I'd like to add a striking carriage clock to our range, the brass and glass kind with a handle on top. People buy these as wedding and retirement presents. They stand indoors on a shelf or desk and get carried from room to room while they're going. Buyers want to see the works from the sides, the back and above. Plan on 300 a year.

It has to go on a shelf with 200 mm of clear height, even with the handle up, on a footprint of 110 mm wide by 100 mm deep. Keep it under 2.7 kg. People snatch these up, so allow for 50 N on the handle, and let the handle fold down out of the way. Owners wind once a week and sometimes forget for a day, so it must go and strike for eight days. It strikes the hours, with a single blow at the half. The count has to agree with the hands even after somebody has reset them, and if the strike is left unwound the clock itself must carry on. Many owners are elderly: no more than 0.4 N m at the key, please. Use the stock double-ended clock key, 3.5 and 1.75 mm square. I'd like it within two minutes a week, and the owner should be able to trim it without taking anything apart.

Works cost, bought parts included, should stay under £700. We're a small brass milling and turning shop. All our gear cutters are standard involute ones, and nobody here can make or adjust the part of a clock that actually keeps the time.

---

**What has to fit under the shelf**

Being carried while it runs rules out a pendulum, so this is a balance-controlled clock driven by springs. It needs one train to keep time and another to strike. Eight days of striking is 8 × (156 + 24) = 1,440 blows, so the strike needs about as much stored work as the time side and gets its own mainspring.

Where the two barrels go decides the case. One above the other, they would add about a barrel's diameter, 39 mm, to the height. Side by side, the clock is 181 mm high with the handle upright, which leaves only 19 mm under the shelf. So they lie side by side. Each has a 38.6 mm gear and their axes are 39.0 mm apart, so the pair spans 77.6 mm. The side panes' inner faces stand 81 mm apart, and posts and mouldings bring the base to 100 mm.

The movement sits between two brass plates, 2.5 mm thick and 28 mm apart. An 18 mm high mainspring needs a drum 22.7 mm long, and the second wheel of each train has to pass behind it.

**Eight days from a spring an old hand can wind**

The drum's 76 teeth drive a 9-leaf pinion, and a 74-tooth wheel drives the 9-leaf centre pinion. That gives 69.4 hours for each barrel turn, so eight days take 2.8 turns. The strike uses the same ratios up to a wheel with eight hammer pins, which makes 555 blows a turn, or 2.6 turns in eight days. The spring is 0.25 × 720 mm. It lies in about 9 coils against the 27.6 mm drum wall and 17 round the 9 mm core, so it gives some 8 turns. We use the strongest few.

I estimate 0.35 N m fully wound and 0.24 on the eighth day. Click and pivot friction should bring the key to about 0.37 N m. Torque goes roughly with the cube of thickness, so a 0.26 mm strip would give a stronger drive at the end of the week, 0.27 N m, but it would take 0.37 × (0.26 / 0.25)³ = 0.42 N m at the key, slightly over the brief. The 0.25 mm strip is only 0.03 inside the limit and that rests on my estimate, so it has to be measured at the key, and both trains have to be tried on the 0.24 N m that it leaves on the eighth day.

Because the ratios match, both trains share the same barrel, barrel arbor, ratchet, second arbor and second wheel. The cost target asks for that: fewer set-ups, and batches of 600.

**Getting the drive up to the balance**

We can't make or adjust an escapement, so I buy a complete platform lever escapement, 37 × 22 mm. Mounted upright on the back plate it would avoid a right-angle drive, but it would crowd the gong and the key and be hidden from above. It lies flat on top of the plates, under a glazed window. A contrate wheel, a cup with teeth in its rim, turns the drive upwards.

From the centre arbor the train is 80/8 × 72/9 × 60/8 = 600 to 1. With 15 escape teeth that makes 18,000 beats an hour. We have no contrate cutter, so the crown teeth are plain 60 degree V's that a pointed cutter leaves, and the platform's pinion is ordered to suit. Slots in the platform set the mesh coarsely; a screw behind the contrate's pivot sets it finely. The regulator's tail hangs behind the back plate, within reach from the rear door.

**A count that follows the hands**

A count wheel is simpler, but it only remembers the last hour struck and goes wrong when the hands are moved. I use a rack and snail. The snail turns with the hour hand and has twelve steps. Before the hour the rack falls until its tail meets the snail, and a gathering pallet takes up one tooth for each blow. With a 14.5 mm tail and 3.4 degree teeth, one hour is 14.5 × 0.059 = 0.86 mm of movement at the tail, which milled brass can hold.

If the strike is unwound, the rack stays down and the snail's high wall would jam against the tail after twelve. So the tail is 0.3 mm phosphor bronze, stiff in its own plane but springy across it. Its pin is bevelled, and so is that wall, so the tail can ride over.

The front glass is fixed, so the hands are set from behind by a 1.71 mm square geared to the minute wheel. A coil spring gives the hands a friction drive that slips when they are set.

**Brass, steel and how we cut them**

The train wheels are C360 brass, hobbed (only the contrate's teeth are milled) and pressed onto C45 pinion arbors, which are hardened, with ground pivots. The pinions have only 8 or 9 leaves, so their teeth are shifted outwards to limit undercutting. Beside the pinions the arbors are thinner than the leaf roots, so the hob can run out.

The base is milled from a block. Its hollow matters: filling it above the foot arches would add about 78 × 91 × 12.5 mm of brass, or 0.75 kg, and put the clock at about 3.1 kg. Cornice and door frame are also milled from solid. Castings would save chips, but they need patterns and still have to be machined on the seats. The posts are bar, with 2.6 mm grooves for bought bevelled glass bedded on cork. The case is gilt.

The handle is the exception. Its bow and three six-sided beads suit an investment casting with one parting plane. With 50 N at mid-bar, the neck beside the middle bead, 6 mm across its corners, sees 25 N × 22 mm / 16.9 mm³ = 33 MPa. I expect cast brass to yield at 80 or more.

Besides platform and glass I buy the mainsprings, a ball plunger for the door, and all standard screws and pins.

**Putting it together**

Barrels and wheels are made up on the bench. Both trains stand in the front plate, and the back plate, with the clicks already on it, goes on over their pivots and is pinned to the four pillars. Ratchets, click springs, hammer and gong follow at the back, then the strike levers, dial and hands at the front, and the platform on top. The movement is screwed to the base. Posts, cornice, top plate and handle form the upper case, which is stood on its top while the side and front panes and the door drop in. The base, with the movement, closes it.

**Check against the brief**

- Height with handle upright: 181 mm against 200. Met.
- Footprint: 100 × 87.3 mm including the door knob, against 110 × 100. Met.
- Mass: about 2.4 kg against 2.7. Met.
- 50 N lift: to be tested. Pulled at mid-bar, the handle's neck is at 33 MPa and each M2.5 mount screw carries 25 N on 3.3 mm of thread. With the whole pull on the neck itself it is 50 N × 22 × 38 / 60 mm / 16.9 mm³ = 41 MPa, about half the yield. The plain 3.8 mm bow is worked harder: with the whole pull above one foot, its leg is at 50 N × 6.4 mm / 5.4 mm³ = 59 MPa, about three quarters of the yield. A neck of 4.8 mm would be at 41 × 1.25³ = 80 MPa, about where the casting may yield, and a clock could be dropped.
- Handle folds: 94 degrees each way from upright, until it lies on the top. Met.
- Works in view: glass in both sides, the door and the top. Met.
- One blow at the half hour: the lifting cam has lower lobes for it, which free the train but leave the rack up. To be tested.
- Eight days: 2.8 and 2.6 turns of about 8. Met on turns; the drive on the eighth day is to be tested.
- Strike count after resetting: partly met. The rack keeps the count when the hands are turned forwards, but they must not be turned back. That is a real restriction and belongs in the instructions. Not every owner will read them, and a key forced backwards drives the steep side of the lifting cam against the lifting piece. So an arrow engraved on the back plate, over the setting square, shows the way: anticlockwise, seen from the door. The arrow warns but stops nobody, so this need stays open: either the lifting cam and lifting piece are reshaped to let the hands go back, or the client agrees to forward setting only. I don't have that answer yet.
- Going on with the strike unwound: to be tested.
- Key torque: to be tested. I estimate 0.37 N m against 0.4, only 0.03 inside.
- Stock key: squares of 3.38 and 1.71 mm for its 3.5 and 1.75. Met.
- Two minutes a week: to be tested. The trimming lever is in reach with the door open.
- £700: not costed; the bought parts and our machine and bench hours have to be priced before release. Shared train parts, the bought platform and our own involute cutters serve it; milling the case from solid works against it.

Other trade-offs: involute teeth and V crown teeth are not the usual clock forms and may cost some drive. Taper pins sit in parallel holes. The two second wheels run in one plane with 0.54 mm between their tips, and the minute wheel's stud hole leaves only 0.8 mm of plate beside a pivot hole. Dust is kept out by close fits alone.

design.py (build123d, millimetres) builds the pieces and their assembly, and ends with product, the parts list, where each made piece names the folder of its shop programs. Its other words: bodies: what moves as one, the first standing still; joins: how the copies of a body hold; joints: a tree, each at 0 in the pose drawn; holds_by: the pair that keeps a setting, or hand, or load; flexible: thin and springy; stops: copies that meet at the end of a range; couples: gears, screws, belts and cables; followers: pushed along until they touch; springs: their two ends; order: each copy with the way it comes from, and how far; show: about six seconds of the product at work; pushed: stays until it is moved on; bends: pressed aside as the other moves; yearly: how many are made in a year; spec: the ratings, loads, sizes and flows of such a product. Part 1 of 3:

FILE: design.py
"""Striking eight-day carriage clock. The dial faces -x, the door +x; the time train lies toward -y.

Pieces of the movement are drawn as seen from the door: their x, y, z are the clock's y, z, x.
"""
from functools import cache
from math import acos, asin, atan2, cos, degrees, dist, pi, radians, sin, tan

from build123d import *


UP = (Align.CENTER, Align.CENTER, Align.MIN)
DOWN = (Align.CENTER, Align.CENTER, Align.MAX)
TIGHT, SNUG, FREE = 0.03, 0.02, 0.04  # on the shaft, in a reamed hole: a press fit, one under 3 across or for a hand, a running fit
PIN_06, PIN_08, PIN_1, PIN_15, PIN_2 = 0.59, 0.79, 0.99, 1.49, 1.99  # reamed for a driven ISO 2338 pin
WASHER_T, WAVE_T = 0.3, 0.5  # ISO 7089 M1.6 and DIN 137 M2; the wave washer at its lowest free height
ROOT = 0.55  # inside corners of milled outlines


def polar(centre, r, angle):
    return centre[0] + r * cos(radians(angle)), centre[1] + r * sin(radians(angle))


def bearing(a, b):
    return degrees(atan2(b[1] - a[1], b[0] - a[0]))


def offset_by(origin, angle, x, y):
    """The point (x, y) of a frame that stands at origin, turned by angle."""
    return polar(polar(origin, x, angle), y, angle + 90)


def corner(a, b, opposite):
    """The angle between the sides a and b of a triangle."""
    return degrees(acos((a * a + b * b - opposite**2) / (2 * a * b)))


def meet(a, from_a, b, from_b, side):
    """The point at these distances from a and b; side 1 is left of the way from a to b."""
    return polar(a, from_a, bearing(a, b) + side * corner(from_a, dist(a, b), from_b))


O = (0, 0)

# ---- Case
DEPTH, WIDTH, CORNER, HEIGHT = 87, 100, 8, 140
PLINTH, OVOLO, LEDGE, FLOOR = 16, 3, 0.8, 21
STEP_IN, STEP_R = 4.8, 5.5  # the step that the posts stand on
ARCH, FOOT = 2.5, 21.5
HOLLOW, BASE_WALL, HOLLOW_R = 15, 4.5, 5.5
CEILING, BAND, BEAD, ROOF, BAND_IN, BEAD_IN, BEAD_EDGE = 128, 133.2, 135.5, 137.5, 1.5, 0.2, 0.4
COVE, COVE_IN, COVE_R, EDGE_R = 5, 5.2, 5.1, 1
POST, POST_R, POST_X, POST_Y = 7.5, 4, 30, 36.5  # a post's inner corner
POST_L, POST_SCREW, POST_SCREW_L, POST_TAP = CEILING - FLOOR, 4, 12, 7.5
POST_SCREWS = [(sx * (POST_X + POST_SCREW), sy * (POST_Y + POST_SCREW)) for sx in (-1, 1) for sy in (-1, 1)]
POST_PIN, POST_PIN_IN, POST_PIN_OUT, STEADY_HOLE = 1.6, 2.5, 1.5, 1.05  # steady pins keep the posts from turning
POST_PINS = [(sx * (POST_X + POST_PIN), sy * (POST_Y + POST_PIN)) for sx in (-1, 1) for sy in (-1, 1)]
GROOVE_AT, GROOVE_W, GROOVE_D = 3.9, 2.6, 1.7  # the front pane stands clear of the centre arbor
GLASS, GLASS_EDGE, BEVEL, GLASS_PLAY = 3, 2, 4, 0.2
SLIP_L, SLIP_W, SLIP_T, BED = 40, 2, 0.5, 0.4  # two cork slips bed each pane, squeezed to BED
RECESS, RECESS_TOP, SCREW_SEAT, SCREW_WELL = (58, 72), 133, 134.5, 5.5
WINDOW, WINDOW_R, TOP_PANE, TOP_SEAT = (48, 42), 4, (52, 46), ROOF - GLASS - 0.2
MOUNT_Y, PIVOT_Z, BALL, BALL_FLAT = 30, 146.3, 7.6, 3.3
HANDLE_D, HANDLE_RISE, HANDLE_LEAN = 3.8, 31, 6.5
HANDLE_END = MOUNT_Y - BALL_FLAT - WAVE_T + 0.04  # the bow is sprung between its wave washers
SPIGOT_D, SPIGOT_L, MOUNT_TAP, MOUNT_HOLE, HANDLE_HOLE = 4.5, 2.3, 4.8, 5, 4
PIVOT_HOLE, M25_CLEAR = 2.05, 2.7
MOUNTS = [(0, -MOUNT_Y), (0, MOUNT_Y)]
BEAD_PITCH, BEAD_D, NECK_D = 16, 8, 6  # across the corners
DOOR_X, DOOR_T, KEEPER_T, DOOR_RAIL, DOOR_LAP = 33.1, 4.5, 0.8, 6, 1.5
DOOR_GAP = 0.3
DOOR_Z, DOOR_TOP, DOOR_W = FLOOR + WASHER_T, CEILING - DOOR_GAP, 2 * (POST_Y - DOOR_GAP)
DOOR_H, DOOR_MID = DOOR_TOP - DOOR_Z, (DOOR_TOP + DOOR_Z) / 2
HINGE_IN, HINGE_HOLE, PIN_DEEP, HINGE_DEEP = DOOR_T / 2, 1.55, 4, 4  # the door turns on pins of 1.5, in the middle of its thickness
DOOR_R, DOOR_REBATE, KEEPER_TAP = 2, GLASS - 0.4, 2.7
LIP_W, LIP_T = 1.2, DOOR_X - KEEPER_T - POST_X
HINGE = (DOOR_X + DOOR_T - HINGE_IN, DOOR_W / 2 - 4)
CATCH, CATCH_L, CATCH_BALL, CATCH_STROKE = (DOOR_X + DOOR_T / 2, -28), 7, 1.5, 0.4  # a ball plunger, set with thread lock in the cornice, holds the door with 100 N mm
CATCH_Z, DETENT_D, DETENT_DEEP = CEILING - DOOR_GAP / 2, 1.1, 1
KNOB_Y, KNOB_STEM, RELIEF = -33.7, 4, 1
KEEPER_SCREWS = [(y, z) for y in (-33.4, 33.4) for z in (-40, 40)]

# ---- Frame: x of the plates' faces; places are (y, z)
FRONT_OUT, FRONT_IN, BACK_IN, BACK_OUT = -14.5, -12, 16, 18.5
PLATE_T, PLATE_W, PLATE_TOP = 2.5, 76, 126
PLATE_EDGE, SINK = 0.3, 0.5  # the edge's chamfer
MIDWAY = (FRONT_IN + BACK_IN) / 2
END_PLAY = 0.2
FRONT, BACK = FRONT_IN + END_PLAY / 2, BACK_IN - END_PLAY / 2  # the arbors' shoulders
FRONT_TIP, BACK_TIP = FRONT_OUT + 0.2, BACK_OUT - 0.2  # the pivots come through into their oil sinks
PILLAR_Y, PILLAR_LOW, PILLAR_HIGH, FOOT_LOW, FOOT_HIGH = 33, 25.3, 121, 33, 113.6
PILLARS = [(y, z) for z in (PILLAR_LOW, PILLAR_HIGH) for y in (-PILLAR_Y, PILLAR_Y)]
DIAL_FEET = [(y, z) for z in (FOOT_LOW, FOOT_HIGH) for y in (-PILLAR_Y, PILLAR_Y)]
PILLAR_D, TENON, FOOT_D, RING_W, RING_DEEP = 6.6, 3.5, 5.2, 0.4, 0.15
PILLAR_RINGS, FOOT_RING = (FRONT_IN + 4.5, BACK_IN - 4.5), -21  # a fine groove where each flare begins
HOLD_DOWN = (MIDWAY - 6.4, MIDWAY + 6.4)
MOVEMENT_SCREWS = [(x, y) for x in HOLD_DOWN for y in (-PILLAR_Y, PILLAR_Y)]
TAPER_L, TAPER_HOLE = 8, 1.1  # for an ISO 2339 taper pin, driven until it wedges and draws the plate tight; its hole is parallel
PILLAR_PIN, FOOT_PIN, FOOT_TAP, PLATFORM_TAP = BACK_OUT + TAPER_HOLE / 2, FRONT_IN + TAPER_HOLE / 2, 4.5, 4.5
DIAL_BACK, DIAL_PLATE_T, DIAL_T = -25, 1, 0.8
DIAL_FACE = DIAL_BACK - DIAL_PLATE_T - DIAL_T
CHAPTER_R, MINUTE_TICK, HOUR_TICK, TICK_DEEP = 30, 2, 8, 0.3
ARROW_R, ARROW_W, ARROW_HEAD = 6, 0.6, 2.6  # engraved over the setting square, as deep as the ticks
PLATFORM_SCREWS = [(x, y) for x in (FRONT_OUT + PLATE_T / 2, BACK_OUT - PLATE_T / 2) for y in (-8, 8)]

# ---- Gearing: module, wheel's teeth, pinion's leaves, pinion's shift. Involute for cycloidal
GREAT = (0.5, 76, 9, 0.4)
SECOND = (0.4, 74, 9, 0.4)
CENTRE = (0.3, 80, 8, 0.45)
THIRD = (0.3, 72, 9, 0.4)
CROWN = (0.32, 60, 8, 0)
PINNED = (0.3, 64, 8, 0.45)
RUNNING = (0.3, 56, 8, 0.45)
CANNON = (0.4, 60, 20, 0)
SETTING = (0.4, 60, 16, 0)
HOUR = (0.4, 64, 16, 0.2)
BACKLASH = 0.03


def span(pair):
    return pair[0] * (pair[1] + pair[2]) / 2


def wheel_of(pair):
    """Module, teeth, shift and outside diameter."""
    m, z, _, shift = pair
    return m, z, -shift, round(m * (z + 2 - 2 * shift), 2)


def pinion_of(pair):
    """The same for the pinion; few leaves are topped, to keep a land."""
    m, _, z, shift = pair
    return m, z, shift, round(m * (z + min(2 + 2 * shift, 2.5)), 2)


# Where the arbors stand
CENTRE_AT = (0, 82)
TIME_BARREL, STRIKE_BARREL = (-19.5, 52), (19.5, 51.5)  # the strike barrel lies lower, so that the two second wheels pass each other
SECOND_AT = meet(TIME_BARREL, span(GREAT), CENTRE_AT, span(SECOND), 1)
THIRD_AT = polar(CENTRE_AT, span(CENTRE), 90)
CONTRATE_AT = polar(THIRD_AT, span(THIRD), 90)
SETTING_AT = (0, 60.5)
MINUTE_AT = meet(CENTRE_AT, span(CANNON), SETTING_AT, span(SETTING), -1)
PIN_AT = (27.9, 85.2)
STRIKE_SECOND_AT = meet(STRIKE_BARREL, span(GREAT), PIN_AT, span(SECOND), 1)
PALLET_AT = polar(PIN_AT, span(PINNED), 103)
WARNING_AT = polar(PALLET_AT, span(RUNNING), 102)
FLY_AT = polar(WARNING_AT, span(RUNNING), 90)
HAMMER_AT = (35, 75)
RACK_AT, LIFTER_AT = (-11.2, 93.5), (-27, 93.5)

# ---- Barrels
DRUM_D, DRUM_BORE, DRUM_X, DRUM_FLOOR, GEAR_X = 30, 27.6, -11.5, 9, (6.8, 11.2)
LID_D, LID_T, JOURNAL, CORE_D, BARREL_PIVOT = 28.4, 1.2, 5.5, 9, 5
SPRING_H, SPRING_T, SPRING_MID, SPRING_TURNS, SPRING_PITCH = 18, 0.25, -0.6, 13, 0.42
KEY_SQUARE, SET_SQUARE, SQUARE_END = 3.5, 1.75, 28  # for a double-ended clock key, 3.5 and 1.75 across flats
KEY_FROM, SET_FROM = BACK_OUT + 0.1, SQUARE_END - 6
KEY_PLAY = 0.12  # off the winding square, for the ratchet's broached hole and the key
RATCHET_R, RATCHET_TEETH, RATCHET_FACE, RATCHET_T, CLICK_T, CLICK_W = 9, 24, 0.9, 2, 2.5, 5.2
CLICK_PIVOT = (-9.5, -9)  # from the barrel's axis
CLICK_SETS = [(TIME_BARREL, 10), (STRIKE_BARREL, -50)]
COCK_SETS = [(TIME_BARREL, 180), (STRIKE_BARREL, 0)]
COCK_W, COCK_H, COCK_TIP, COCK_STEP, COCK_SCREW, COCK_END = 8, 4.5, 4, 10, 13.5, 17
COCK_UNDER, COCK_SEAT, COCK_WELL = RATCHET_T + 0.3, COCK_H - 1.1, 4.1
HOOK_TURN = 90  # the outer eye of the mainspring, from the inner one
HOOK_SHANK, HOOK_NECK, HOOK_HEAD, HOOK_GAP, HOOK_HEAD_T, HOOK_DEEP = 1.6, 2, 3, 0.4, 0.35, 4  # the eyes lie under the hooks' heads
RIVET_HOLE, RIVET_D, RIVET_H = HOOK_SHANK + 0.05, 3, 0.7

# ---- Click springs: hairpins of 2.8 N/mm, drawn free, CLICK_PRELOAD into the click, which they press with 1.1 N; places are from the nib
CLICK_SPRING_T, CLICK_LEG, CLICK_BOW, CLICK_PRELOAD = 0.8, 12, 2.7, 0.4
CLICK_NIB = (-1.5, CLICK_PIVOT[1] - CLICK_W / 2 + CLICK_PRELOAD)  # from the barrel's axis
CLICK_STOP, CLICK_SCREW, CLICK_STEADY = -3.5, (2.2, -6), (-3, -6)
CLICK_SPRINGS = [(offset_by(barrel, turn, *CLICK_NIB), turn) for barrel, turn in CLICK_SETS]

# ---- Wheels: x of the face away from the hub, thickness, length over the hub
SECOND_X, SECOND_T = 13.9, 1.5
CENTRE_X, THIRD_X, PIN_X, PALLET_X, WARNING_X, CONTRATE_X = -10.5, 8.7, -5.6, 10.6, -9.3, -3.5
WHEEL_T, HUB_L, HUB_D = 1, 3, 3.8
CONTRATE_D, CONTRATE_RIM, CONTRATE_H, CONTRATE_WEB, CONTRATE_L = 20, 0.8, 2.6, 0.8, 4.5
CROWN_TIP, CROWN_DEEP = 0.29, 0.75  # V teeth of 60 degrees
ESCAPE_X = CONTRATE_X + CROWN_TIP - CROWN[0] * CROWN[2] / 2
FINE_HOLE = 1  # for the light pivots
FINE = FINE_HOLE - FREE
SLIM, SEAT, COLLAR = 1.6, 2 + SNUG, 2.6
GROUND = (FINE, 2 - FREE, 2.1 - FREE, 2.5 - FREE, SEAT, 2.5 + SNUG, 3 + TIGHT)  # pivots and seats of the hardened pinions
FLY_X, FLY_L, FLY_W, FLY_T, FLY_R, FLY_RISE = -6, 19, 15, 0.2, 0.4, 0.25  # about 1.3 blows a second when fully wound
FLY_VEE = (SLIM + FLY_T) / 2 / sin(radians(45))
FLY_WINDOW, FLY_GROOVE, FLY_SPRING = (6, 1.7), 1, (14.6, 1.5, 0.1)

# ---- Under the dial: rear faces of the levels
PIPE_X, PIPE_END, STUD_D, PIPE_D, PIPE_SEAT = FRONT_OUT - 0.1, -23.4, 3, 5, 4.2
MINUTE_X, HOUR_X, SNAIL_X, RACK_X, LIFTER_X, PALLET_REAR = -15.6, -17.5, -18.8, -20.5, -22, -17.9
SNAIL_GAP = 0.5  # the snail's highest step passes before the minute pinion's leaves
CANNON_X, CANNON_TEETH, HOUR_HAND_X, MINUTE_HAND_X, HAND_T = -14.9, -17.2, -27.3, -28.4, 0.5
HOUR_SEAT, HOUR_EYE, HOUR_BUSH_X, HOUR_SLIT = 4.5, 5.7, -25.4, 1
MINUTE_SQUARE, MINUTE_EYE, MINUTE_SEAT_X, MINUTE_BUSH_X = 2.7, 5.1, -28, -29
CANNON_END, CANNON_D = MINUTE_BUSH_X + 0.1, 3.5
FRICTION_WIRE, FRICTION_D, FRICTION_COILS, FRICTION_L, FRICTION_FREE = 0.5, 3.8, 2, 2.8, 4  # 10 N: the hands slip at 4 N mm
HAND_COLLET_D, HAND_COLLET_BORE, HAND_COLLET_L, HAND_COLLET_T = 5.6, 4, 3, 0.4
HAND_COLLET_X = MINUTE_BUSH_X - FRICTION_L - HAND_COLLET_T
PALLET_SQUARE, SETTING_PIN_X, CLOCK_PIN_HOLE = 1.5, -20, 0.65  # soft taper pins wedge in the hardened arbors
HAND_PIN_X, PALLET_PIN_X = HAND_COLLET_X - CLOCK_PIN_HOLE / 2, PALLET_REAR - 2.35
LEVER_T, PALLET_T, TAIL_T = 1, 2, 2
HOURS, MINUTES = 2, 38  # the time on the dial
TIME = HOURS + MINUTES / 60

# ---- Rack striking
RACK_PITCH, RACK_TEETH, RACK_BAND, HOOK_TOOTH = 3.4, 15, 5, 2
PALLET_R, GATHER_R, GATHER_D, LOCK_R = 2.9, 2.2, 0.8, 5.5
RACK_R = dist(RACK_AT, PALLET_AT) - 1.9
RACK_LINE = bearing(RACK_AT, PALLET_AT)
RACK_FACES = [RACK_LINE + 2.3 + k * RACK_PITCH for k in range(RACK_TEETH)]
TAIL_L, SHORT_FALL = 14.5, 0.05  # the rack falls this part of a tooth short of the count
TAIL_TURN = bearing(RACK_AT, CENTRE_AT) + corner(dist(RACK_AT, CENTRE_AT), TAIL_L, 4.2) + (12 - SHORT_FALL) * RACK_PITCH
RACK_TOP = RACK_FACES[-1] + 3
RACK_ARM, RACK_OVER = RACK_TOP - 5, 1  # the rack meets its stop this far past its rest
RACK_STOP_AT, RACK_SPRING_PIN = offset_by(RACK_AT, RACK_TOP + RACK_OVER, RACK_R - 3.8, 1), polar(O, 4.2, RACK_ARM + 90)
RACK_TAIL_T, RACK_TAIL_W, TAIL_PIN_L = 0.3, 3.4, 1.45
SNAIL_TURN = 73  # where the tail lands
RAMP_FROM, RAMP_OFF = 4.3, 0.2  # the bevel on the snail's wall
FINGER, HOOK_L = 2.6, 21.5
HOOK_LEAN = RACK_FACES[HOOK_TOOTH]
HOOK_AT = offset_by(RACK_AT, HOOK_LEAN, RACK_R - FINGER / 2, -HOOK_L)
LOCK_PIN, HOOK_SPRING_PIN, LIFTER_SPRING_PIN = (7.3, 13.1), (3.3, 3), (0, -5.2)
ARM_TURN, ARM_L, ARM_HUB, TOE_R = 152, 15.5, 0.5, 1.2
TOE_AT = offset_by(HOOK_AT, ARM_TURN, 13, TOE_R + 0.15)  # the lifting piece's toe, under the hook's arm
LOCK_AT = offset_by(HOOK_AT, HOOK_LEAN, *LOCK_PIN)
LOCK_TURN = bearing(PALLET_AT, LOCK_AT) + degrees(asin(0.5 / dist(PALLET_AT, LOCK_AT)))
GATHER_TURN = RACK_LINE + 90 - LOCK_TURN  # the gathering pin, from the locking face
WARNING_R, STOP_D, STOP_TURN = 6.8, 3, 108
STOP_AT = polar(WARNING_AT, 4.6, STOP_TURN)
CAM_LOW, CAM_REST, CAM_HALF, CAM_HOUR = 6.5, 7.2, 8, 8.7
NOSE_TURN = bearing(LIFTER_AT, MINUTE_AT) + degrees(asin(CAM_REST / dist(LIFTER_AT, MINUTE_AT)))
NOSE_AT = polar(MINUTE_AT, CAM_REST, NOSE_TURN + 90)
HAMMER_PINS, HAMMER_PIN_R, HAMMER_TAIL, HAMMER_TAIL_X = 8, 4.5, 9, -8.5
PIN_TURN = bearing(PIN_AT, HAMMER_AT) + 6.5
HAMMER_TAIL_TURN = bearing(HAMMER_AT, PIN_AT) - 10

# ---- Gong and hammer
GONG_AT, GONG_R, GONG_STEP, GONG_HALVES, GONG_T, GONG_W, GONG_X = (0, 52), 30, 1, 6, 1, 2.7, 25.3
GONG_TURN, GONG_LEAD = 77.5, 41
GONG_MID = GONG_X + GONG_W / 2
BLOCK_AT, BLOCK_W, BLOCK_H, BLOCK_SCREW = (-30, 89.5), 8, 14.5, 4.4
HEAD_AT, HEAD_D, HEAD_T, STEM_D, PAD_L = (0, 96.5), 10, 3.5, 1.2, 10
STEM_TURN, STEM_L = bearing(HAMMER_AT, HEAD_AT), 41
COLLET_X, COLLET_D, ARM_T, STEM_HOLE = BACK_OUT + 0.3, 5, 2.5, STEM_D + 0.05
COLLET_PIN_X = COLLET_X + ARM_T + 1.2
BANKING_AT = offset_by(HAMMER_AT, 0, -5.5, -2)
END_PLATE_L, END_PLATE_T = 5, 1.5
END_SCREW_AT = offset_by(CONTRATE_AT, 0, -END_PLATE_L, 0)

# ---- Leaf springs: each blade is kinked so many degrees further than it sits
LEAF_T, LEAF_R, LEAF_FOOT, LEAF_H, LEAF_W, LEAF_TIP, KINK_X, KINK = 0.2, 0.8, 5, 3, 1.7, 0.8, 4, 10
LEAF_L, LEAF_FREE = 17, 3  # 0.12 N at rest
RACK_LEAF_L, RACK_FREE = 24, 9  # 0.18 N; it follows the whole fall
LEAF_Y = LEAF_FOOT / 2 + LEAF_R + LEAF_T / 2


def leaf_place(pressed, r, way, side, length=LEAF_L):
    """The screw, the foot's turn, the plate (1: back, -1: front) and the tip of a blade that runs this way past a pin of radius r."""
    tip, turn = polar(pressed, r + LEAF_T / 2, way + 90 * side), way + side * KINK
    x, y = polar((KINK_X, LEAF_Y), length, -KINK)
    return offset_by(tip, turn, -x, -side * y), turn, side, tip


LEAVES = {
    "hammer": leaf_place(offset_by(HAMMER_AT, 0, -6, 0), 1, -8, 1),
    "hook": leaf_place(offset_by(HOOK_AT, HOOK_LEAN, *HOOK_SPRING_PIN), 0.5, 90, -1),
    "lifter": leaf_place(offset_by(LIFTER_AT, 0, *LIFTER_SPRING_PIN), 0.5, 90, -1),
    "rack": leaf_place(offset_by(RACK_AT, 0, *RACK_SPRING_PIN), 0.5, RACK_ARM - 110, -1, RACK_LEAF_L),
}
LEAF_SCREWS = [screw for screw, *_ in LEAVES.values()]

# ---- Holes of the plates: diameter, places
LIGHT_PIVOTS = [THIRD_AT, CONTRATE_AT, WARNING_AT, FLY_AT]
PIVOTS = [SECOND_AT, STRIKE_SECOND_AT, PIN_AT]
STUDS = [MINUTE_AT, RACK_AT, HOOK_AT, LIFTER_AT]
CLICKS = [offset_by(barrel, turn, *CLICK_PIVOT) for barrel, turn in CLICK_SETS]
FRONT_REAMED = {2: PIVOTS + STUDS + [HAMMER_AT], 2.1: [PALLET_AT], 2.5: [CENTRE_AT, SETTING_AT], TENON: PILLARS + DIAL_FEET,
                BARREL_PIVOT: [TIME_BARREL, STRIKE_BARREL]}
BACK_REAMED = {2: PIVOTS + CLICKS + [CENTRE_AT], 2.5: [SETTING_AT, HAMMER_AT], TENON: PILLARS, BARREL_PIVOT: [TIME_BARREL, STRIKE_BARREL]}
CLICK_SCREWS, CLICK_STEADIES = ([offset_by(*spring, *place) for spring in CLICK_SPRINGS] for place in (CLICK_SCREW, CLICK_STEADY))
FRONT_FINE = {FINE_HOLE: LIGHT_PIVOTS, PIN_2: [RACK_STOP_AT]}

BACK_FINE = {FINE_HOLE: LIGHT_PIVOTS + [PALLET_AT], PIN_1: CLICK_STEADIES, PIN_2: [BANKING_AT]}
FRONT_SINKS = {FINE_HOLE: LIGHT_PIVOTS, 2: [STRIKE_SECOND_AT, PIN_AT], 2.1: [PALLET_AT]}
BACK_SINKS = {FINE_HOLE: LIGHT_PIVOTS + [PALLET_AT], 2: PIVOTS + [CENTRE_AT]}
COCK_SCREWS = [polar(barrel, COCK_SCREW, turn) for barrel, turn in COCK_SETS]

BLOCK_SCREWS = [polar(BLOCK_AT, BLOCK_SCREW, turn) for turn in (90, -90)]
FRONT_TAPPED = LEAF_SCREWS[1:]
BACK_TAPPED = COCK_SCREWS + BLOCK_SCREWS + CLICK_SCREWS + [LEAF_SCREWS[0], END_SCREW_AT]


# ---- Shapes that many pieces share
def outline(*corners):
    """A face from its corners: (x, y), or (x, y, radius)."""
    with BuildSketch() as sketch:
        with BuildLine():
            FilletPolyline([c[:2] for c in corners], radius=[c[2] if len(c) > 2 else 0 for c in corners], close=True)
        face = make_face(mode=Mode.PRIVATE).face()
        add(face if face.normal_at().Z > 0 else -face)
    return sketch.sketch


def slab(face, low, high, mode=Mode.ADD):
    extrude(face.moved(Location((0, 0, low))), high - low, dir=(0, 0, 1), mode=mode, clean=False)


def disc(d, at=O):
    with BuildSketch() as sketch, Locations(at):
        Circle(d / 2)
    return sketch.sketch


def rounded(w, h, r):
    with BuildSketch() as sketch:
        RectangleRounded(w, h, r)
    return sketch.sketch


def bore(d, places=(O,), low=-200, high=200):
    with Locations([(*p, low) for p in places]):
        Cylinder(d / 2, high - low, align=UP, mode=Mode.SUBTRACT)


def drill(d, at, way, depth):
    with Locations(Plane(at, z_dir=way)):
        Cylinder(d / 2, depth, align=UP, mode=Mode.SUBTRACT)


def turned(*corners):
    """A solid about z from the corners (r, z[, radius]) of its half section."""
    with BuildPart() as part:
        with BuildSketch(Plane.XZ):
            add(outline(*corners))
        revolve(axis=Axis.Z)
    return part.part


def shaft(start, *steps, hole=0, edge=0.1):
    """A stepped shaft from z = start: each step is a diameter and the z where it ends."""
    ends = [start] + [z for _, z in steps]
    points = [(d / 2, z) for k, (d, _) in enumerate(steps) for z in ends[k:k + 2]]
    (r0, z0), (r1, z1) = points[0], points[-1]
    return turned((hole / 2, z0), (r0 - edge, z0), (r0, z0 + edge), *points[1:-1], (r1, z1 - edge), (r1 - edge, z1), (hole / 2, z1))


@cache
def gear(m, z, shift, outside, pressure=20):
    """An involute gear's outline, with a tooth on +x."""
    pitch, alpha = m * z / 2, radians(pressure)
    base, root, tip = pitch * cos(alpha), pitch - m * (1.25 - shift), outside / 2
    thick = m * (pi / 2 + 2 * shift * tan(alpha)) - BACKLASH

    def flank(r, side):
        roll = acos(min(base / r, 1))
        return polar(O, r, side * degrees(thick / (2 * pitch) + tan(alpha) - alpha - tan(roll) + roll))

    low = max(base, root)
    with BuildLine() as tooth:
        for side in (-1, 1):
            Spline(flank(low, side), flank((low + tip) / 2, side), flank(tip, side))
            if low > root:
                Line(flank(root, side), flank(low, side))
        Line(flank(tip, -1), flank(tip, 1))
        Line(flank(root, 1), polar(O, root, 360 / z + bearing(O, flank(root, -1))))
    face = Face(Wire([edge.rotate(Axis.Z, 360 * k / z) for k in range(z) for edge in tooth.edges()]))
    return face if face.normal_at().Z > 0 else -face


def toothed(blank, teeth, low, high):
    """The blank with teeth cut from z = low to high."""
    with BuildPart() as part:
        add(blank)
        bore(teeth[3] + 1, low=low, high=high)
        slab(gear(*teeth), low, high)
    return part.part


@cache
def crossings(inner, outer, arms=4, arm=1.8):
    """The openings between a wheel's arms; an arm lies on +x."""
    with BuildSketch() as sketch:
        Circle(outer)
        Circle(inner, mode=Mode.SUBTRACT)
        with PolarLocations(outer / 2, arms):
            Rectangle(outer + 1, arm, mode=Mode.SUBTRACT)
        fillet(sketch.vertices(), 0.8)
    return sketch.sketch


def wheel_crossings(pair):
    return crossings(3.4, wheel_of(pair)[3] / 2 - 2.25 * pair[0] - 1.1)


def wheel(pair, hole, thick=WHEEL_T, hub=HUB_D, crossed=True, pins=()):
    with BuildPart() as part:
        with BuildSketch():
            add(gear(*wheel_of(pair)))
            add([disc(hole), *pins, *([wheel_crossings(pair)] if crossed else [])], mode=Mode.SUBTRACT)
        extrude(amount=thick, clean=False)
        if hub:
            slab(disc(hub) - disc(hole), thick, HUB_L)
    return part.part


def saw_gap(r, pitch, face=0.5):
    """The gap under a ratchet's radial face, which lies on +x."""
    crest = polar(O, r, -pitch + degrees(0.25 / r))
    centre = (r - face, -ROOT)
    slope = bearing(centre, crest) + degrees(asin(ROOT / dist(centre, crest)))
    apex = (crest[0] - crest[1] / tan(radians(slope)), 0)
    return outline((r + 1, 0), (*apex, ROOT), polar(crest, 1, slope))


def square(af, low, high):
    """Four flats from z = low to high."""
    with Locations((0, 0, low)), PolarLocations(af / 2 + 2, 4):
        Box(4, 12, high - low, align=UP, mode=Mode.SUBTRACT)


def ring(d, z):
    """A fine groove round a turned piece."""
    slab(disc(d + 1) - disc(d - 2 * RING_DEEP), z - RING_W / 2, z + RING_W / 2, Mode.SUBTRACT)


# ---- Case
def case_plan(inset, r=None):
    return rounded(DEPTH - 2 * inset, WIDTH - 2 * inset, r or CORNER - inset)


def make_base():
    with BuildPart() as base:
        slab(case_plan(LEDGE), 0, PLINTH + OVOLO)
        fillet(base.edges().group_by(Axis.Z)[-1], OVOLO)
        slab(case_plan(0), 0, PLINTH)
        slab(case_plan(STEP_IN, STEP_R), PLINTH + OVOLO, FLOOR)
        fillet(base.edges().group_by(Axis.Z)[-1], EDGE_R)
        slab(case_plan(BASE_WALL, HOLLOW_R), 0, HOLLOW, Mode.SUBTRACT)
        for plane, length in ((Plane.XZ, DEPTH), (Plane.YZ, WIDTH)):
            with BuildSketch(plane):
                SlotOverall(length - 2 * FOOT, 2 * ARCH)
            extrude(amount=WIDTH, both=True, mode=Mode.SUBTRACT)
        bore(M25_CLEAR, POST_SCREWS + MOVEMENT_SCREWS)
        bore(STEADY_HOLE, POST_PINS, low=FLOOR - POST_PIN_OUT - 0.5)
        bore(HINGE_HOLE, [HINGE], low=FLOOR - HINGE_DEEP)
    return base.part


def post(front=False, lip=False):
    """The outer corner lies toward +x +y. The lip is the shut door's stop."""
    stop = [(0, -LIP_W), (LIP_T, -LIP_W), (LIP_T, 0)] if lip else [(0, 0)]
    with BuildPart() as part:
        slab(outline(*stop, (POST, 0), (POST, POST, POST_R), (0, POST)), -POST_L / 2, POST_L / 2)
        with Locations((0, GROOVE_AT + GROOVE_W / 2)):
            Box(2 * GROOVE_D, GROOVE_W, POST_L, mode=Mode.SUBTRACT)
        if front:
            with Locations((GROOVE_AT + GROOVE_W / 2, 0)):
                Box(GROOVE_W, 2 * GROOVE_D, POST_L, mode=Mode.SUBTRACT)
        for end in (-1, 1):
            drill(2.5, (POST_SCREW, POST_SCREW, end * POST_L / 2), (0, 0, -end), POST_TAP)
            drill(PIN_1, (POST_PIN, POST_PIN, end * POST_L / 2), (0, 0, -end), POST_PIN_IN)
    return part.part


def make_front_post():
    return post(front=True)


def make_hinge_post():
    return post()


def make_shut_post():
    return post(lip=True)


def make_cornice():
    with BuildPart() as cornice:
        slab(case_plan(COVE_IN, COVE_R), CEILING, BAND)
        slab(case_plan(-2), BAND, BEAD)
        fillet([e for e in cornice.edges().filter_by_position(Axis.Z, BAND - 0.1, BAND + 0.1)
                if abs(e.center().X) < DEPTH / 2 - 3 and abs(e.center().Y) < WIDTH / 2 - 3], COVE)
        slab(case_plan(BAND_IN), CEILING, BEAD, Mode.INTERSECT)
        with BuildPart() as bead:
            slab(case_plan(BEAD_IN), BEAD, ROOF)
            chamfer(bead.edges().filter_by(Plane.XY), BEAD_EDGE)
        slab(rounded(*RECESS, HOLLOW_R), CEILING, RECESS_TOP, Mode.SUBTRACT)
        slab(rounded(*WINDOW, WINDOW_R), CEILING, ROOF, Mode.SUBTRACT)
        slab(top_rebate(), TOP_SEAT, ROOF, Mode.SUBTRACT)
        bore(M25_CLEAR, POST_SCREWS + MOUNTS)
        bore(SCREW_WELL, POST_SCREWS, low=SCREW_SEAT)
        bore(STEADY_HOLE, POST_PINS, high=CEILING + POST_PIN_OUT + 0.5)
        bore(HINGE_HOLE, [HINGE], high=CEILING + HINGE_DEEP)
        bore(3, [CATCH])
    return cornice.part


def top_rebate():
    return rounded(TOP_PANE[0] + 2 * GLASS_PLAY, TOP_PANE[1] + 2 * GLASS_PLAY, WINDOW_R)


def make_top_plate():
    with BuildPart() as top:
        slab(case_plan(BAND_IN), ROOF, HEIGHT)
        fillet(top.edges().group_by(Axis.Z)[-1], EDGE_R)
        slab(rounded(*WINDOW, WINDOW_R), ROOF, HEIGHT, Mode.SUBTRACT)
        bore(SPIGOT_D + 0.1, MOUNTS)
    return top.part


def mount_blank():
    """The ball's centre is the origin; a spigot stands in the top plate."""
    foot, neck = HEIGHT - PIVOT_Z, polar(O, BALL / 2, -50)
    with BuildPart() as mount:
        with BuildSketch(Plane.XZ):
            with BuildLine():
                Polyline((0, BALL / 2), (0, foot - SPIGOT_L), (SPIGOT_D / 2, foot - SPIGOT_L), (SPIGOT_D / 2, foot), (4, foot), (4, foot + 0.8))
                RadiusArc((4, foot + 0.8), (3.2, foot + 1.6), -0.8)
                Polyline((3.2, foot + 1.6), (neck[0], foot + 1.6), neck)
                RadiusArc(neck, (0, BALL / 2), -BALL / 2)
            make_face()
        revolve(axis=Axis.Z)
    return mount.part


def make_handle_mount():
    with BuildPart() as mount:
        add(mount_blank())
        drill(4.5, (0, -BALL_FLAT, 0), (0, -1, 0), 1)
        drill(PIVOT_HOLE, (0, -BALL_FLAT, 0), (0, 1, 0), MOUNT_HOLE)
        drill(2.5, (0, 0, HEIGHT - PIVOT_Z - SPIGOT_L), (0, 0, 1), MOUNT_TAP)
    return mount.part


def handle_casting():
    """The pivots' axis is x, and the bow rises toward +y."""
    half = [(HANDLE_END - 2.6, 0), (HANDLE_END - 2.6, 9), (HANDLE_END + 6.5, 20), (HANDLE_END + 6.5, HANDLE_RISE)]
    with BuildPart() as handle:
        with BuildLine() as bow:
            FilletPolyline(half + [(-x, y) for x, y in reversed(half)], radius=[8, 8, 7, 7, 8, 8])
        with BuildSketch(Plane((*half[0], 0), x_dir=(1, 0, 0), z_dir=(0, 1, 0))):
            Circle(HANDLE_D / 2)
        sweep(path=bow.wire())
        for middle in (-BEAD_PITCH, 0, BEAD_PITCH):  # three six-sided beads
            for x, d in ((-BEAD_PITCH / 2, NECK_D), (-1, BEAD_D), (1, BEAD_D), (BEAD_PITCH / 2, NECK_D)):
                with BuildSketch(Plane.YZ.offset(middle + x)), Locations((HANDLE_RISE, 0)):
                    RegularPolygon(d / 2, 6, rotation=30)
            loft(ruled=True)
        with Locations((HANDLE_END - 3.5, 0), (3.5 - HANDLE_END, 0)):
            Cylinder(2.2, 7, rotation=(0, 90, 0))
    return handle.part


def make_handle():
    with BuildPart() as handle:
        add(handle_casting())
        for side in (-1, 1):
            drill(PIN_2, (side * HANDLE_END, 0, 0), (-side, 0, 0), HANDLE_HOLE)
    return handle.part


def door_opening(wider=0):
    return rounded(DOOR_W - 2 * DOOR_RAIL + 2 * wider, DOOR_H - 2 * DOOR_RAIL + 2 * wider, 2.1)


def make_door_frame():
    with BuildPart() as door:
        Box(DOOR_W, DOOR_H, DOOR_T, align=UP)
        fillet(door.edges().filter_by(Axis.Y).group_by(Axis.Z)[-1].sort_by(Axis.X)[-1], DOOR_R)  # it swings past the post
        slab(door_opening(), 0, DOOR_T, Mode.SUBTRACT)
        slab(door_opening(DOOR_LAP), 0, DOOR_REBATE, Mode.SUBTRACT)
        bore(1.6, KEEPER_SCREWS, high=KEEPER_TAP)
        bore(2, [(KNOB_Y, 0)])
        for end in (-1, 1):
            drill(PIN_15, (HINGE[1], end * DOOR_H / 2, DOOR_T - HINGE_IN), (0, -end, 0), PIN_DEEP)
        drill(DETENT_D, (CATCH[1], DOOR_H / 2, DOOR_T / 2), (0, -1, 0), DETENT_DEEP)
    return door.part


def make_door_keeper():
    with BuildPart() as keeper:
        slab(rounded(DOOR_W - 0.2, DOOR_H - 0.2, 5), 0, KEEPER_T)
        slab(door_opening(), 0, KEEPER_T, Mode.SUBTRACT)
        bore(1.8, KEEPER_SCREWS)
    return keeper.part


def make_knob():
    """Its M2 stem points to -z."""
    return turned((0, -KNOB_STEM), (0.8, -KNOB_STEM), (1, 0.2 - KNOB_STEM), (1, -RELIEF), (0.75, -RELIEF), (0.75, 0), (3.75, 0), (3.75, 1.4, 0.5), (2.1, 1.4), (2.1, 3),
                  (4.3, 3, 1.2), (4.3, 5.6, 1.5), (1.5, 6.2, 3), (0, 6.2))


def pane(w, h, r=0):
    """Bevelled on the face toward +z."""
    with BuildPart() as glass:
        Box(w, h, GLASS_EDGE, align=UP)
        for z, inset in ((GLASS_EDGE, 0), (GLASS, BEVEL)):
            with BuildSketch(Plane.XY.offset(z)):
                Rectangle(w - 2 * inset, h - 2 * inset)
        loft()
        if r:
            slab(rounded(w, h, r), 0, GLASS, Mode.INTERSECT)
    return glass.part


def make_glass_slip():
    with BuildPart() as slip:
        Box(SLIP_L, SLIP_W, SLIP_T, align=UP)
    return slip.part


# ---- Frame
def plate_plan():
    return outline((-PLATE_W / 2, FLOOR), (PLATE_W / 2, FLOOR), (PLATE_W / 2, PLATE_TOP, 2), (-PLATE_W / 2, PLATE_TOP, 2))


def plate(reamed, fine, tapped, sinks, outside):
    """The oil sinks lie in the face at z = outside."""
    with BuildPart() as part:
        slab(plate_plan(), 0, PLATE_T)
        chamfer(part.edges().filter_by(Plane.XY), PLATE_EDGE)
        for d, places in [*reamed.items(), *fine.items(), (2, tapped)]:
            bore(d, places)
        for d, places in sinks.items():
            with Locations([Location((*p, outside), (180 if outside else 0, 0, 0)) for p in places]):
                Cone(d / 2 + SINK, d / 2 - 0.1, SINK + 0.1, align=UP, mode=Mode.SUBTRACT)
        for _, y in PLATFORM_SCREWS[:2]:
            drill(1.6, (y, PLATE_TOP, PLATE_T / 2), (0, -1, 0), PLATFORM_TAP)
    return part.part


def make_front_plate():
    with BuildPart() as front:
        add(plate(FRONT_REAMED, FRONT_FINE, FRONT_TAPPED, FRONT_SINKS, 0))
        with BuildSketch():  # the warning stop rests in the slot's lower end
            with Locations(polar(STOP_AT, 1.8, STOP_TURN)):
                SlotCenterToCenter(3, STOP_D + 0.6, rotation=STOP_TURN)
        extrude(amount=PLATE_T, mode=Mode.SUBTRACT)
    return front.part


def arrow_plan():
    """It points the way that the setting square turns the hands forwards: anticlockwise, seen from the door."""
    with BuildSketch() as plan:
        with BuildLine():
            arcs = [CenterArc(SETTING_AT, r, 30, 110) for r in (ARROW_R - ARROW_W / 2, ARROW_R + ARROW_W / 2)]
            for end in (0, 1):
                Line(arcs[0] @ end, arcs[1] @ end)
        make_face()
        add(outline(polar(SETTING_AT, ARROW_R - ARROW_HEAD / 2, 138), polar(SETTING_AT, ARROW_R + ARROW_HEAD / 2, 138), polar(SETTING_AT, ARROW_R, 165)))
    return plan.sketch


def make_back_plate():
    with BuildPart() as back:
        add(plate(BACK_REAMED, BACK_FINE, BACK_TAPPED, BACK_SINKS, PLATE_T))
        slab(arrow_plan(), PLATE_T - TICK_DEEP, PLATE_T, Mode.SUBTRACT)
    return back.part


def pillar_blank():
    seat, spigot, end = (TENON + TIGHT) / 2, (TENON - FREE) / 2, BACK_OUT + 2.8
    return turned((0, FRONT_OUT), (seat - 0.2, FRONT_OUT), (seat, FRONT_OUT + 0.2), (seat, FRONT_IN), (3.8, FRONT_IN), (PILLAR_D / 2, PILLAR_RINGS[0]),
                  (PILLAR_D / 2, PILLAR_RINGS[1]), (3.8, BACK_IN), (spigot, BACK_IN), (spigot, end, 0.6), (0, end))


def make_upper_pillar():
    with BuildPart() as pillar:
        add(pillar_blank())
        for z in PILLAR_RINGS:
            ring(PILLAR_D, z)
        drill(TAPER_HOLE, (-5, 0, PILLAR_PIN), (1, 0, 0), 10)
    return pillar.part


def make_lower_pillar():
    with BuildPart() as pillar:
        add(make_upper_pillar())
        for x in HOLD_DOWN:
            drill(2.5, (0, -5, x), (0, 1, 0), 10)
    return pillar.part


def foot_blank():
    spigot, end = (TENON - FREE) / 2, FRONT_IN + 3
    return turned((0, DIAL_BACK), (3.1, DIAL_BACK), (FOOT_D / 2, FOOT_RING), (FOOT_D / 2, FRONT_OUT), (spigot, FRONT_OUT), (spigot, end, 0.6), (0, end))


def make_dial_foot():
    with BuildPart() as foot:
        add(foot_blank())
        ring(FOOT_D, FOOT_RING)
        bore(2, high=DIAL_BACK + FOOT_TAP)
        drill(TAPER_HOLE, (-5, 0, FOOT_PIN), (1, 0, 0), 10)
    return foot.part


def dial_sheet(thick):
    with BuildPart() as sheet:
        with Locations((0, (FLOOR + PLATE_TOP) / 2 + 0.5)):
            Box(PLATE_W, PLATE_TOP - FLOOR, thick, align=UP)
        bore(2.2, DIAL_FEET)
        bore(7, [CENTRE_AT])
    return sheet.part


def make_dial_plate():
    return dial_sheet(DIAL_PLATE_T)


TICKS = [(6 * k, HOUR_TICK if k % 5 == 0 else MINUTE_TICK) for k in range(60)]


def make_dial():
    with BuildPart() as dial:
        add(dial_sheet(DIAL_T))
        with BuildSketch():
            for length in (MINUTE_TICK, HOUR_TICK):
                with Locations([Location(polar(CENTRE_AT, CHAPTER_R - length / 2, a), a) for a, long in TICKS if long == length]):
                    Rectangle(length, 0.2)
        extrude(amount=TICK_DEEP, mode=Mode.SUBTRACT)
    return dial.part


def hand(length, hole, moon):
    with BuildPart() as part:
        with BuildSketch():
            add(outline((0, -0.7), (length, -0.3), (length, 0.3), (0, 0.7)))
            Circle(hole / 2 + 1.2)
            with Locations((0.7 * length, 0)):
                Circle(moon)
                Circle(moon - 0.8, mode=Mode.SUBTRACT)
        extrude(amount=HAND_T)
        bore(hole)
    return part.part


def slit(piece):
    """Cut open toward -x, so that it grips finger-tight."""
    with BuildPart() as part:
        add(piece)
        Box(10, HOUR_SLIT, 100, align=(Align.MAX, Align.CENTER, Align.CENTER), mode=Mode.SUBTRACT)
    return part.part


def make_hour_hand():
    return slit(hand(20, HOUR_EYE, 2.2))


def make_minute_hand():
    return hand(CHAPTER_R - 1, MINUTE_EYE, 1.8)


HOUR_BUSH = (HOUR_HAND_X - HAND_T, (HOUR_EYE - 0.1, HOUR_HAND_X), (6.2, HOUR_BUSH_X))
MINUTE_BUSH = (MINUTE_BUSH_X, (MINUTE_EYE - 0.1, MINUTE_HAND_X), (6, MINUTE_SEAT_X))


def make_hour_bush():
    return slit(shaft(*HOUR_BUSH, hole=HOUR_SEAT))


def make_minute_bush():
    with BuildPart() as bush:
        add(shaft(*MINUTE_BUSH))
        Box(MINUTE_SQUARE, MINUTE_SQUARE, 100, mode=Mode.SUBTRACT)
    return bush.part

def make_friction_spring():
    with BuildPart() as spring:
        slab(disc(FRICTION_D), 0, FRICTION_L)
        bore(FRICTION_D - 2 * FRICTION_WIRE)
    return spring.part


def hand_collet_blank():
    return turned((0, 0), (HAND_COLLET_D / 2, 0, 0.8), (HAND_COLLET_D / 2, HAND_COLLET_L), (0, HAND_COLLET_L))


def make_hand_collet():
    """A cup over the friction spring; the hand pin holds it down."""
    with BuildPart() as collet:
        add(hand_collet_blank())
        bore(HAND_COLLET_BORE, low=HAND_COLLET_T)
        bore(2.1)
    return collet.part

# ---- Barrels and winding work
def barrel_blank():
    r, lid = DRUM_D / 2, DRUM_X + LID_T
    tip = wheel_of(GREAT)[3] / 2
    return turned((LID_D / 2, DRUM_X), (r, DRUM_X), (r, GEAR_X[0]), (tip, GEAR_X[0]), (tip, GEAR_X[1]), (JOURNAL / 2, GEAR_X[1]),
                  (JOURNAL / 2, DRUM_FLOOR), (DRUM_BORE / 2, DRUM_FLOOR), (DRUM_BORE / 2, lid), (LID_D / 2, lid))


def make_barrel():
    with BuildPart() as barrel:
        add(barrel_blank())
        slab(gear(*wheel_of(GREAT)), -20, 20, Mode.INTERSECT)
        drill(RIVET_HOLE, (0, 0, SPRING_MID), (*polar(O, 1, HOOK_TURN), 0), DRUM_D)
    return barrel.part


def make_barrel_lid():
    return shaft(DRUM_X, (LID_D + 2 * TIGHT, DRUM_X + LID_T), hole=JOURNAL)


def hook(*shank):
    """A neck and a head for the mainspring's eye; the shoulder lies at z = 0, the shank above it."""
    top = -HOOK_GAP - HOOK_HEAD_T
    return turned((0, top), (HOOK_HEAD / 2, top, 0.2), (HOOK_HEAD / 2, -HOOK_GAP), (HOOK_NECK / 2, -HOOK_GAP), (HOOK_NECK / 2, 0), *shank)


DRUM_WALL = (DRUM_D - DRUM_BORE) / 2


def make_barrel_hook():
    """It is put in from inside the drum, and riveted outside."""
    return hook((HOOK_SHANK / 2, 0), (HOOK_SHANK / 2, DRUM_WALL), (RIVET_D / 2, DRUM_WALL), (RIVET_D / 2, DRUM_WALL + RIVET_H, 0.6), (0, DRUM_WALL + RIVET_H))


def make_arbor_hook():
    r, end = (HOOK_SHANK + SNUG) / 2, HOOK_DEEP - 0.5
    return hook((r, 0), (r, end - 0.2), (r - 0.1, end), (0, end))


BARREL_ARBOR = (FRONT_OUT + 0.2, (BARREL_PIVOT - FREE, FRONT), (JOURNAL - FREE, DRUM_X + LID_T + 0.1), (CORE_D, DRUM_FLOOR - 0.1),
                (JOURNAL - FREE, BACK), (BARREL_PIVOT - FREE, SQUARE_END))


def make_barrel_arbor():
    with BuildPart() as arbor:
        add(shaft(*BARREL_ARBOR))
        square(KEY_SQUARE - KEY_PLAY, KEY_FROM, SQUARE_END)
        drill(HOOK_SHANK, (CORE_D / 2, 0, SPRING_MID), (-1, 0, 0), HOOK_DEEP)
    return arbor.part


def make_mainspring():
    """Hole-end mainspring, part wound: coiled round the arbor, its last half turn swept out to the drum."""
    core = CORE_D / 2 + SPRING_T / 2 + 0.02
    radii = [core, core + 0.5] + [core + 1 + k * SPRING_PITCH / 2 for k in range(2 * SPRING_TURNS - 2)]  # the second coil clears the hook
    wall = DRUM_BORE / 2 - SPRING_T / 2 - 0.02
    with BuildPart() as spring:
        with BuildSketch():
            with BuildLine():
                ends = []
                for side in (-SPRING_T / 2, SPRING_T / 2):
                    arcs = [CenterArc(O, core + side, 45, -105)]
                    for r in radii[1:]:
                        arcs.append(JernArc(arcs[-1] @ 1, arcs[-1] % 1, r + side, -180))
                    reach = (arcs[-1] @ 1).length - side
                    arcs.append(JernArc(arcs[-1] @ 1, arcs[-1] % 1, (reach + wall) / 2 + side, -180))
                    arcs.append(JernArc(arcs[-1] @ 1, arcs[-1] % 1, wall + side, HOOK_TURN - 315))
                    ends.append((arcs[0] @ 0, arcs[-1] @ 1))
                for a, b in zip(*ends):
                    Line(a, b)
            make_face()
        extrude(amount=SPRING_H / 2, both=True)
        for r, turn, way in ((core, 0, -1), (wall, HOOK_TURN, 1)):  # keyhole eyes: the head passes the wide end
            with BuildSketch(Plane.YZ.rotated((0, 0, turn)).offset(r + 0.3)):
                Circle(HOOK_NECK / 2 + 0.05)
                with Locations((way * 1.8, 0)):
                    Circle(HOOK_HEAD / 2 + 0.1)
            extrude(amount=-2, mode=Mode.SUBTRACT, clean=False)
    return spring.part


def make_ratchet():
    with BuildPart() as ratchet:
        with BuildSketch():
            Circle(RATCHET_R)
            with PolarLocations(0, RATCHET_TEETH):
                add(saw_gap(RATCHET_R, 360 / RATCHET_TEETH, RATCHET_FACE), mode=Mode.SUBTRACT)
            Rectangle(KEY_SQUARE, KEY_SQUARE, mode=Mode.SUBTRACT)
        extrude(amount=RATCHET_T)
    return ratchet.part


def make_click():
    tip, r = -CLICK_PIVOT[0] - 0.1, CLICK_W / 2
    with BuildPart() as click:
        slab(outline((-r, -r, 2.5), (tip, -r, 0.4), (tip, RATCHET_FACE + 0.55, 0.2), (tip - 1.5, -0.2, 1), (3.2, -0.2, 1), (2, r, 2), (-r, r, 2.5)), 0, CLICK_T)
        bore(STUD_D)
    return click.part


def make_click_spring():
    """The nib is the origin. The foot lies behind it, and stops the click from being thrown out."""
    w, foot = CLICK_SPRING_T, 5
    top, end, sole = -w, CLICK_LEG + CLICK_BOW, CLICK_STOP - foot
    low, inner, outer = top - 2 * CLICK_BOW, CLICK_BOW - w - 0.01, CLICK_BOW - 0.01
    plan = outline((-1, top - w, 0.3), (end - w, top - w, inner), (end - w, low + w, inner), (foot, low + w, 0.5), (foot, CLICK_STOP, 1), (-foot, CLICK_STOP, 2), (-foot, sole, 2),
                   (foot, sole, 2), (foot, low, 0.5), (end, low, outer), (end, top, outer), (1.4, top, 1), (0.6, 0, 0.8), (-1, 0, 0.8))
    return lever(plan, 0, [(2.2, CLICK_SCREW), (1.1, CLICK_STEADY)], w)


CLICK_STUD = (BACK_IN + 0.1, (SEAT, BACK_OUT), (STUD_D - FREE, BACK_OUT + CLICK_T + 0.2), (5, BACK_OUT + CLICK_T + 1.6))
STUD, STUD_PIN_X = (PIPE_END - 1.4, (STUD_D - FREE, FRONT_OUT), (SEAT, FRONT_IN - 0.1)), PIPE_END - 0.4


def make_click_stud():
    return shaft(*CLICK_STUD, edge=0.25)


def make_stud():
    """It is driven into the front plate; a pin keeps the pipe on."""
    with BuildPart() as stud:
        add(shaft(*STUD))
        drill(PIN_06, (-2, 0, STUD_PIN_X), (1, 0, 0), 4)
    return stud.part


def cock_plan():
    return outline((COCK_TIP, -COCK_W / 2, 2), (COCK_END, -COCK_W / 2, 2), (COCK_END, COCK_W / 2, 2), (COCK_TIP, COCK_W / 2, 2))


def make_ratchet_cock():
    with BuildPart() as cock:
        slab(cock_plan(), 0, COCK_H)
        Box(2 * COCK_STEP, 2 * COCK_W, COCK_UNDER, align=UP, mode=Mode.SUBTRACT)
        bore(2.2, [(COCK_SCREW, 0)])
        bore(COCK_WELL, [(COCK_SCREW, 0)], low=COCK_SEAT)
    return cock.part


def leaf(length):
    """A foot under a screw, and a blade folded up from it; length runs from the kink to the blade's end."""
    half, knee = LEAF_FOOT / 2, (KINK_X, LEAF_Y)
    with BuildPart() as part:
        with BuildSketch(Plane.YZ):
            with BuildLine():
                FilletPolyline((-half, LEAF_T / 2), (LEAF_Y, LEAF_T / 2), (LEAF_Y, LEAF_H), radius=LEAF_R + LEAF_T / 2)
            trace(line_width=LEAF_T)
        extrude(amount=half, both=True)
        with BuildSketch(Plane.XY.offset(LEAF_H)):
            with BuildLine():
                FilletPolyline((half, LEAF_Y), knee, polar(knee, length, -KINK), radius=LEAF_R + LEAF_T / 2)
            trace(line_width=LEAF_T)
        extrude(amount=-LEAF_W)
        fillet(part.faces().sort_by(Axis.X)[-1].edges().filter_by(Plane.XY), LEAF_TIP)
        bore(2.2)
    return part.part


def make_leaf_spring():
    return leaf(LEAF_L + 1)


def make_rack_spring():
    return leaf(RACK_LEAF_L + 1)


# ---- Arbors: where the blank begins, then each step's diameter and where that ends
def leaves(pair):
    return pinion_of(pair)[3]


SECOND_ARBOR = (FRONT_TIP, (2 - FREE, FRONT), (3, 6.3), (leaves(GREAT), SECOND_X), (3 + TIGHT, BACK), (2 - FREE, BACK_TIP))
CENTRE_ARBOR = (HAND_PIN_X - 0.7, (2 - FREE, CANNON_X), (2.5 - FREE, FRONT), (3 + TIGHT, CENTRE_X + HUB_L), (3.6, CENTRE_X + HUB_L + 0.6), (2.5, 10.8),
                (leaves(SECOND), BACK), (2 - FREE, BACK_TIP))
THIRD_ARBOR = (FRONT_TIP, (FINE, FRONT), (SLIM, -11), (leaves(CENTRE), -6.4), (SLIM, THIRD_X - HUB_L - 0.6), (COLLAR, THIRD_X - HUB_L), (SEAT, THIRD_X),
               (SLIM, BACK), (FINE, BACK_TIP))
CONTRATE_ARBOR = (FRONT_TIP, (FINE, FRONT), (SLIM, CONTRATE_X + CONTRATE_H - CONTRATE_WEB), (SEAT, CONTRATE_X + CONTRATE_L), (COLLAR, CONTRATE_X + CONTRATE_L + 0.6),
                  (SLIM, 7.3), (leaves(THIRD), 11.5), (SLIM, BACK), (FINE, BACK_OUT))
PIN_ARBOR = (FRONT_TIP, (2 - FREE, FRONT), (2.45, PIN_X), (2.5 + SNUG, PIN_X + HUB_L), (3.2, PIN_X + HUB_L + 0.6), (2.2, 11.2), (leaves(SECOND), BACK), (2 - FREE, BACK_TIP))
PALLET_ARBOR = (PALLET_PIN_X - 0.8, (2.1 - FREE, FRONT), (COLLAR, FRONT + 0.6), (SLIM, -5.9), (leaves(PINNED), -3), (SLIM, PALLET_X - HUB_L - 0.6),
                (COLLAR, PALLET_X - HUB_L), (SEAT, PALLET_X), (SLIM, BACK), (FINE, BACK_TIP))
WARNING_ARBOR = (FRONT_TIP, (FINE, FRONT), (SLIM, WARNING_X), (SEAT, WARNING_X + HUB_L), (COLLAR, WARNING_X + HUB_L + 0.6), (SLIM, 8), (leaves(RUNNING), 12),
                 (SLIM, BACK), (FINE, BACK_TIP))
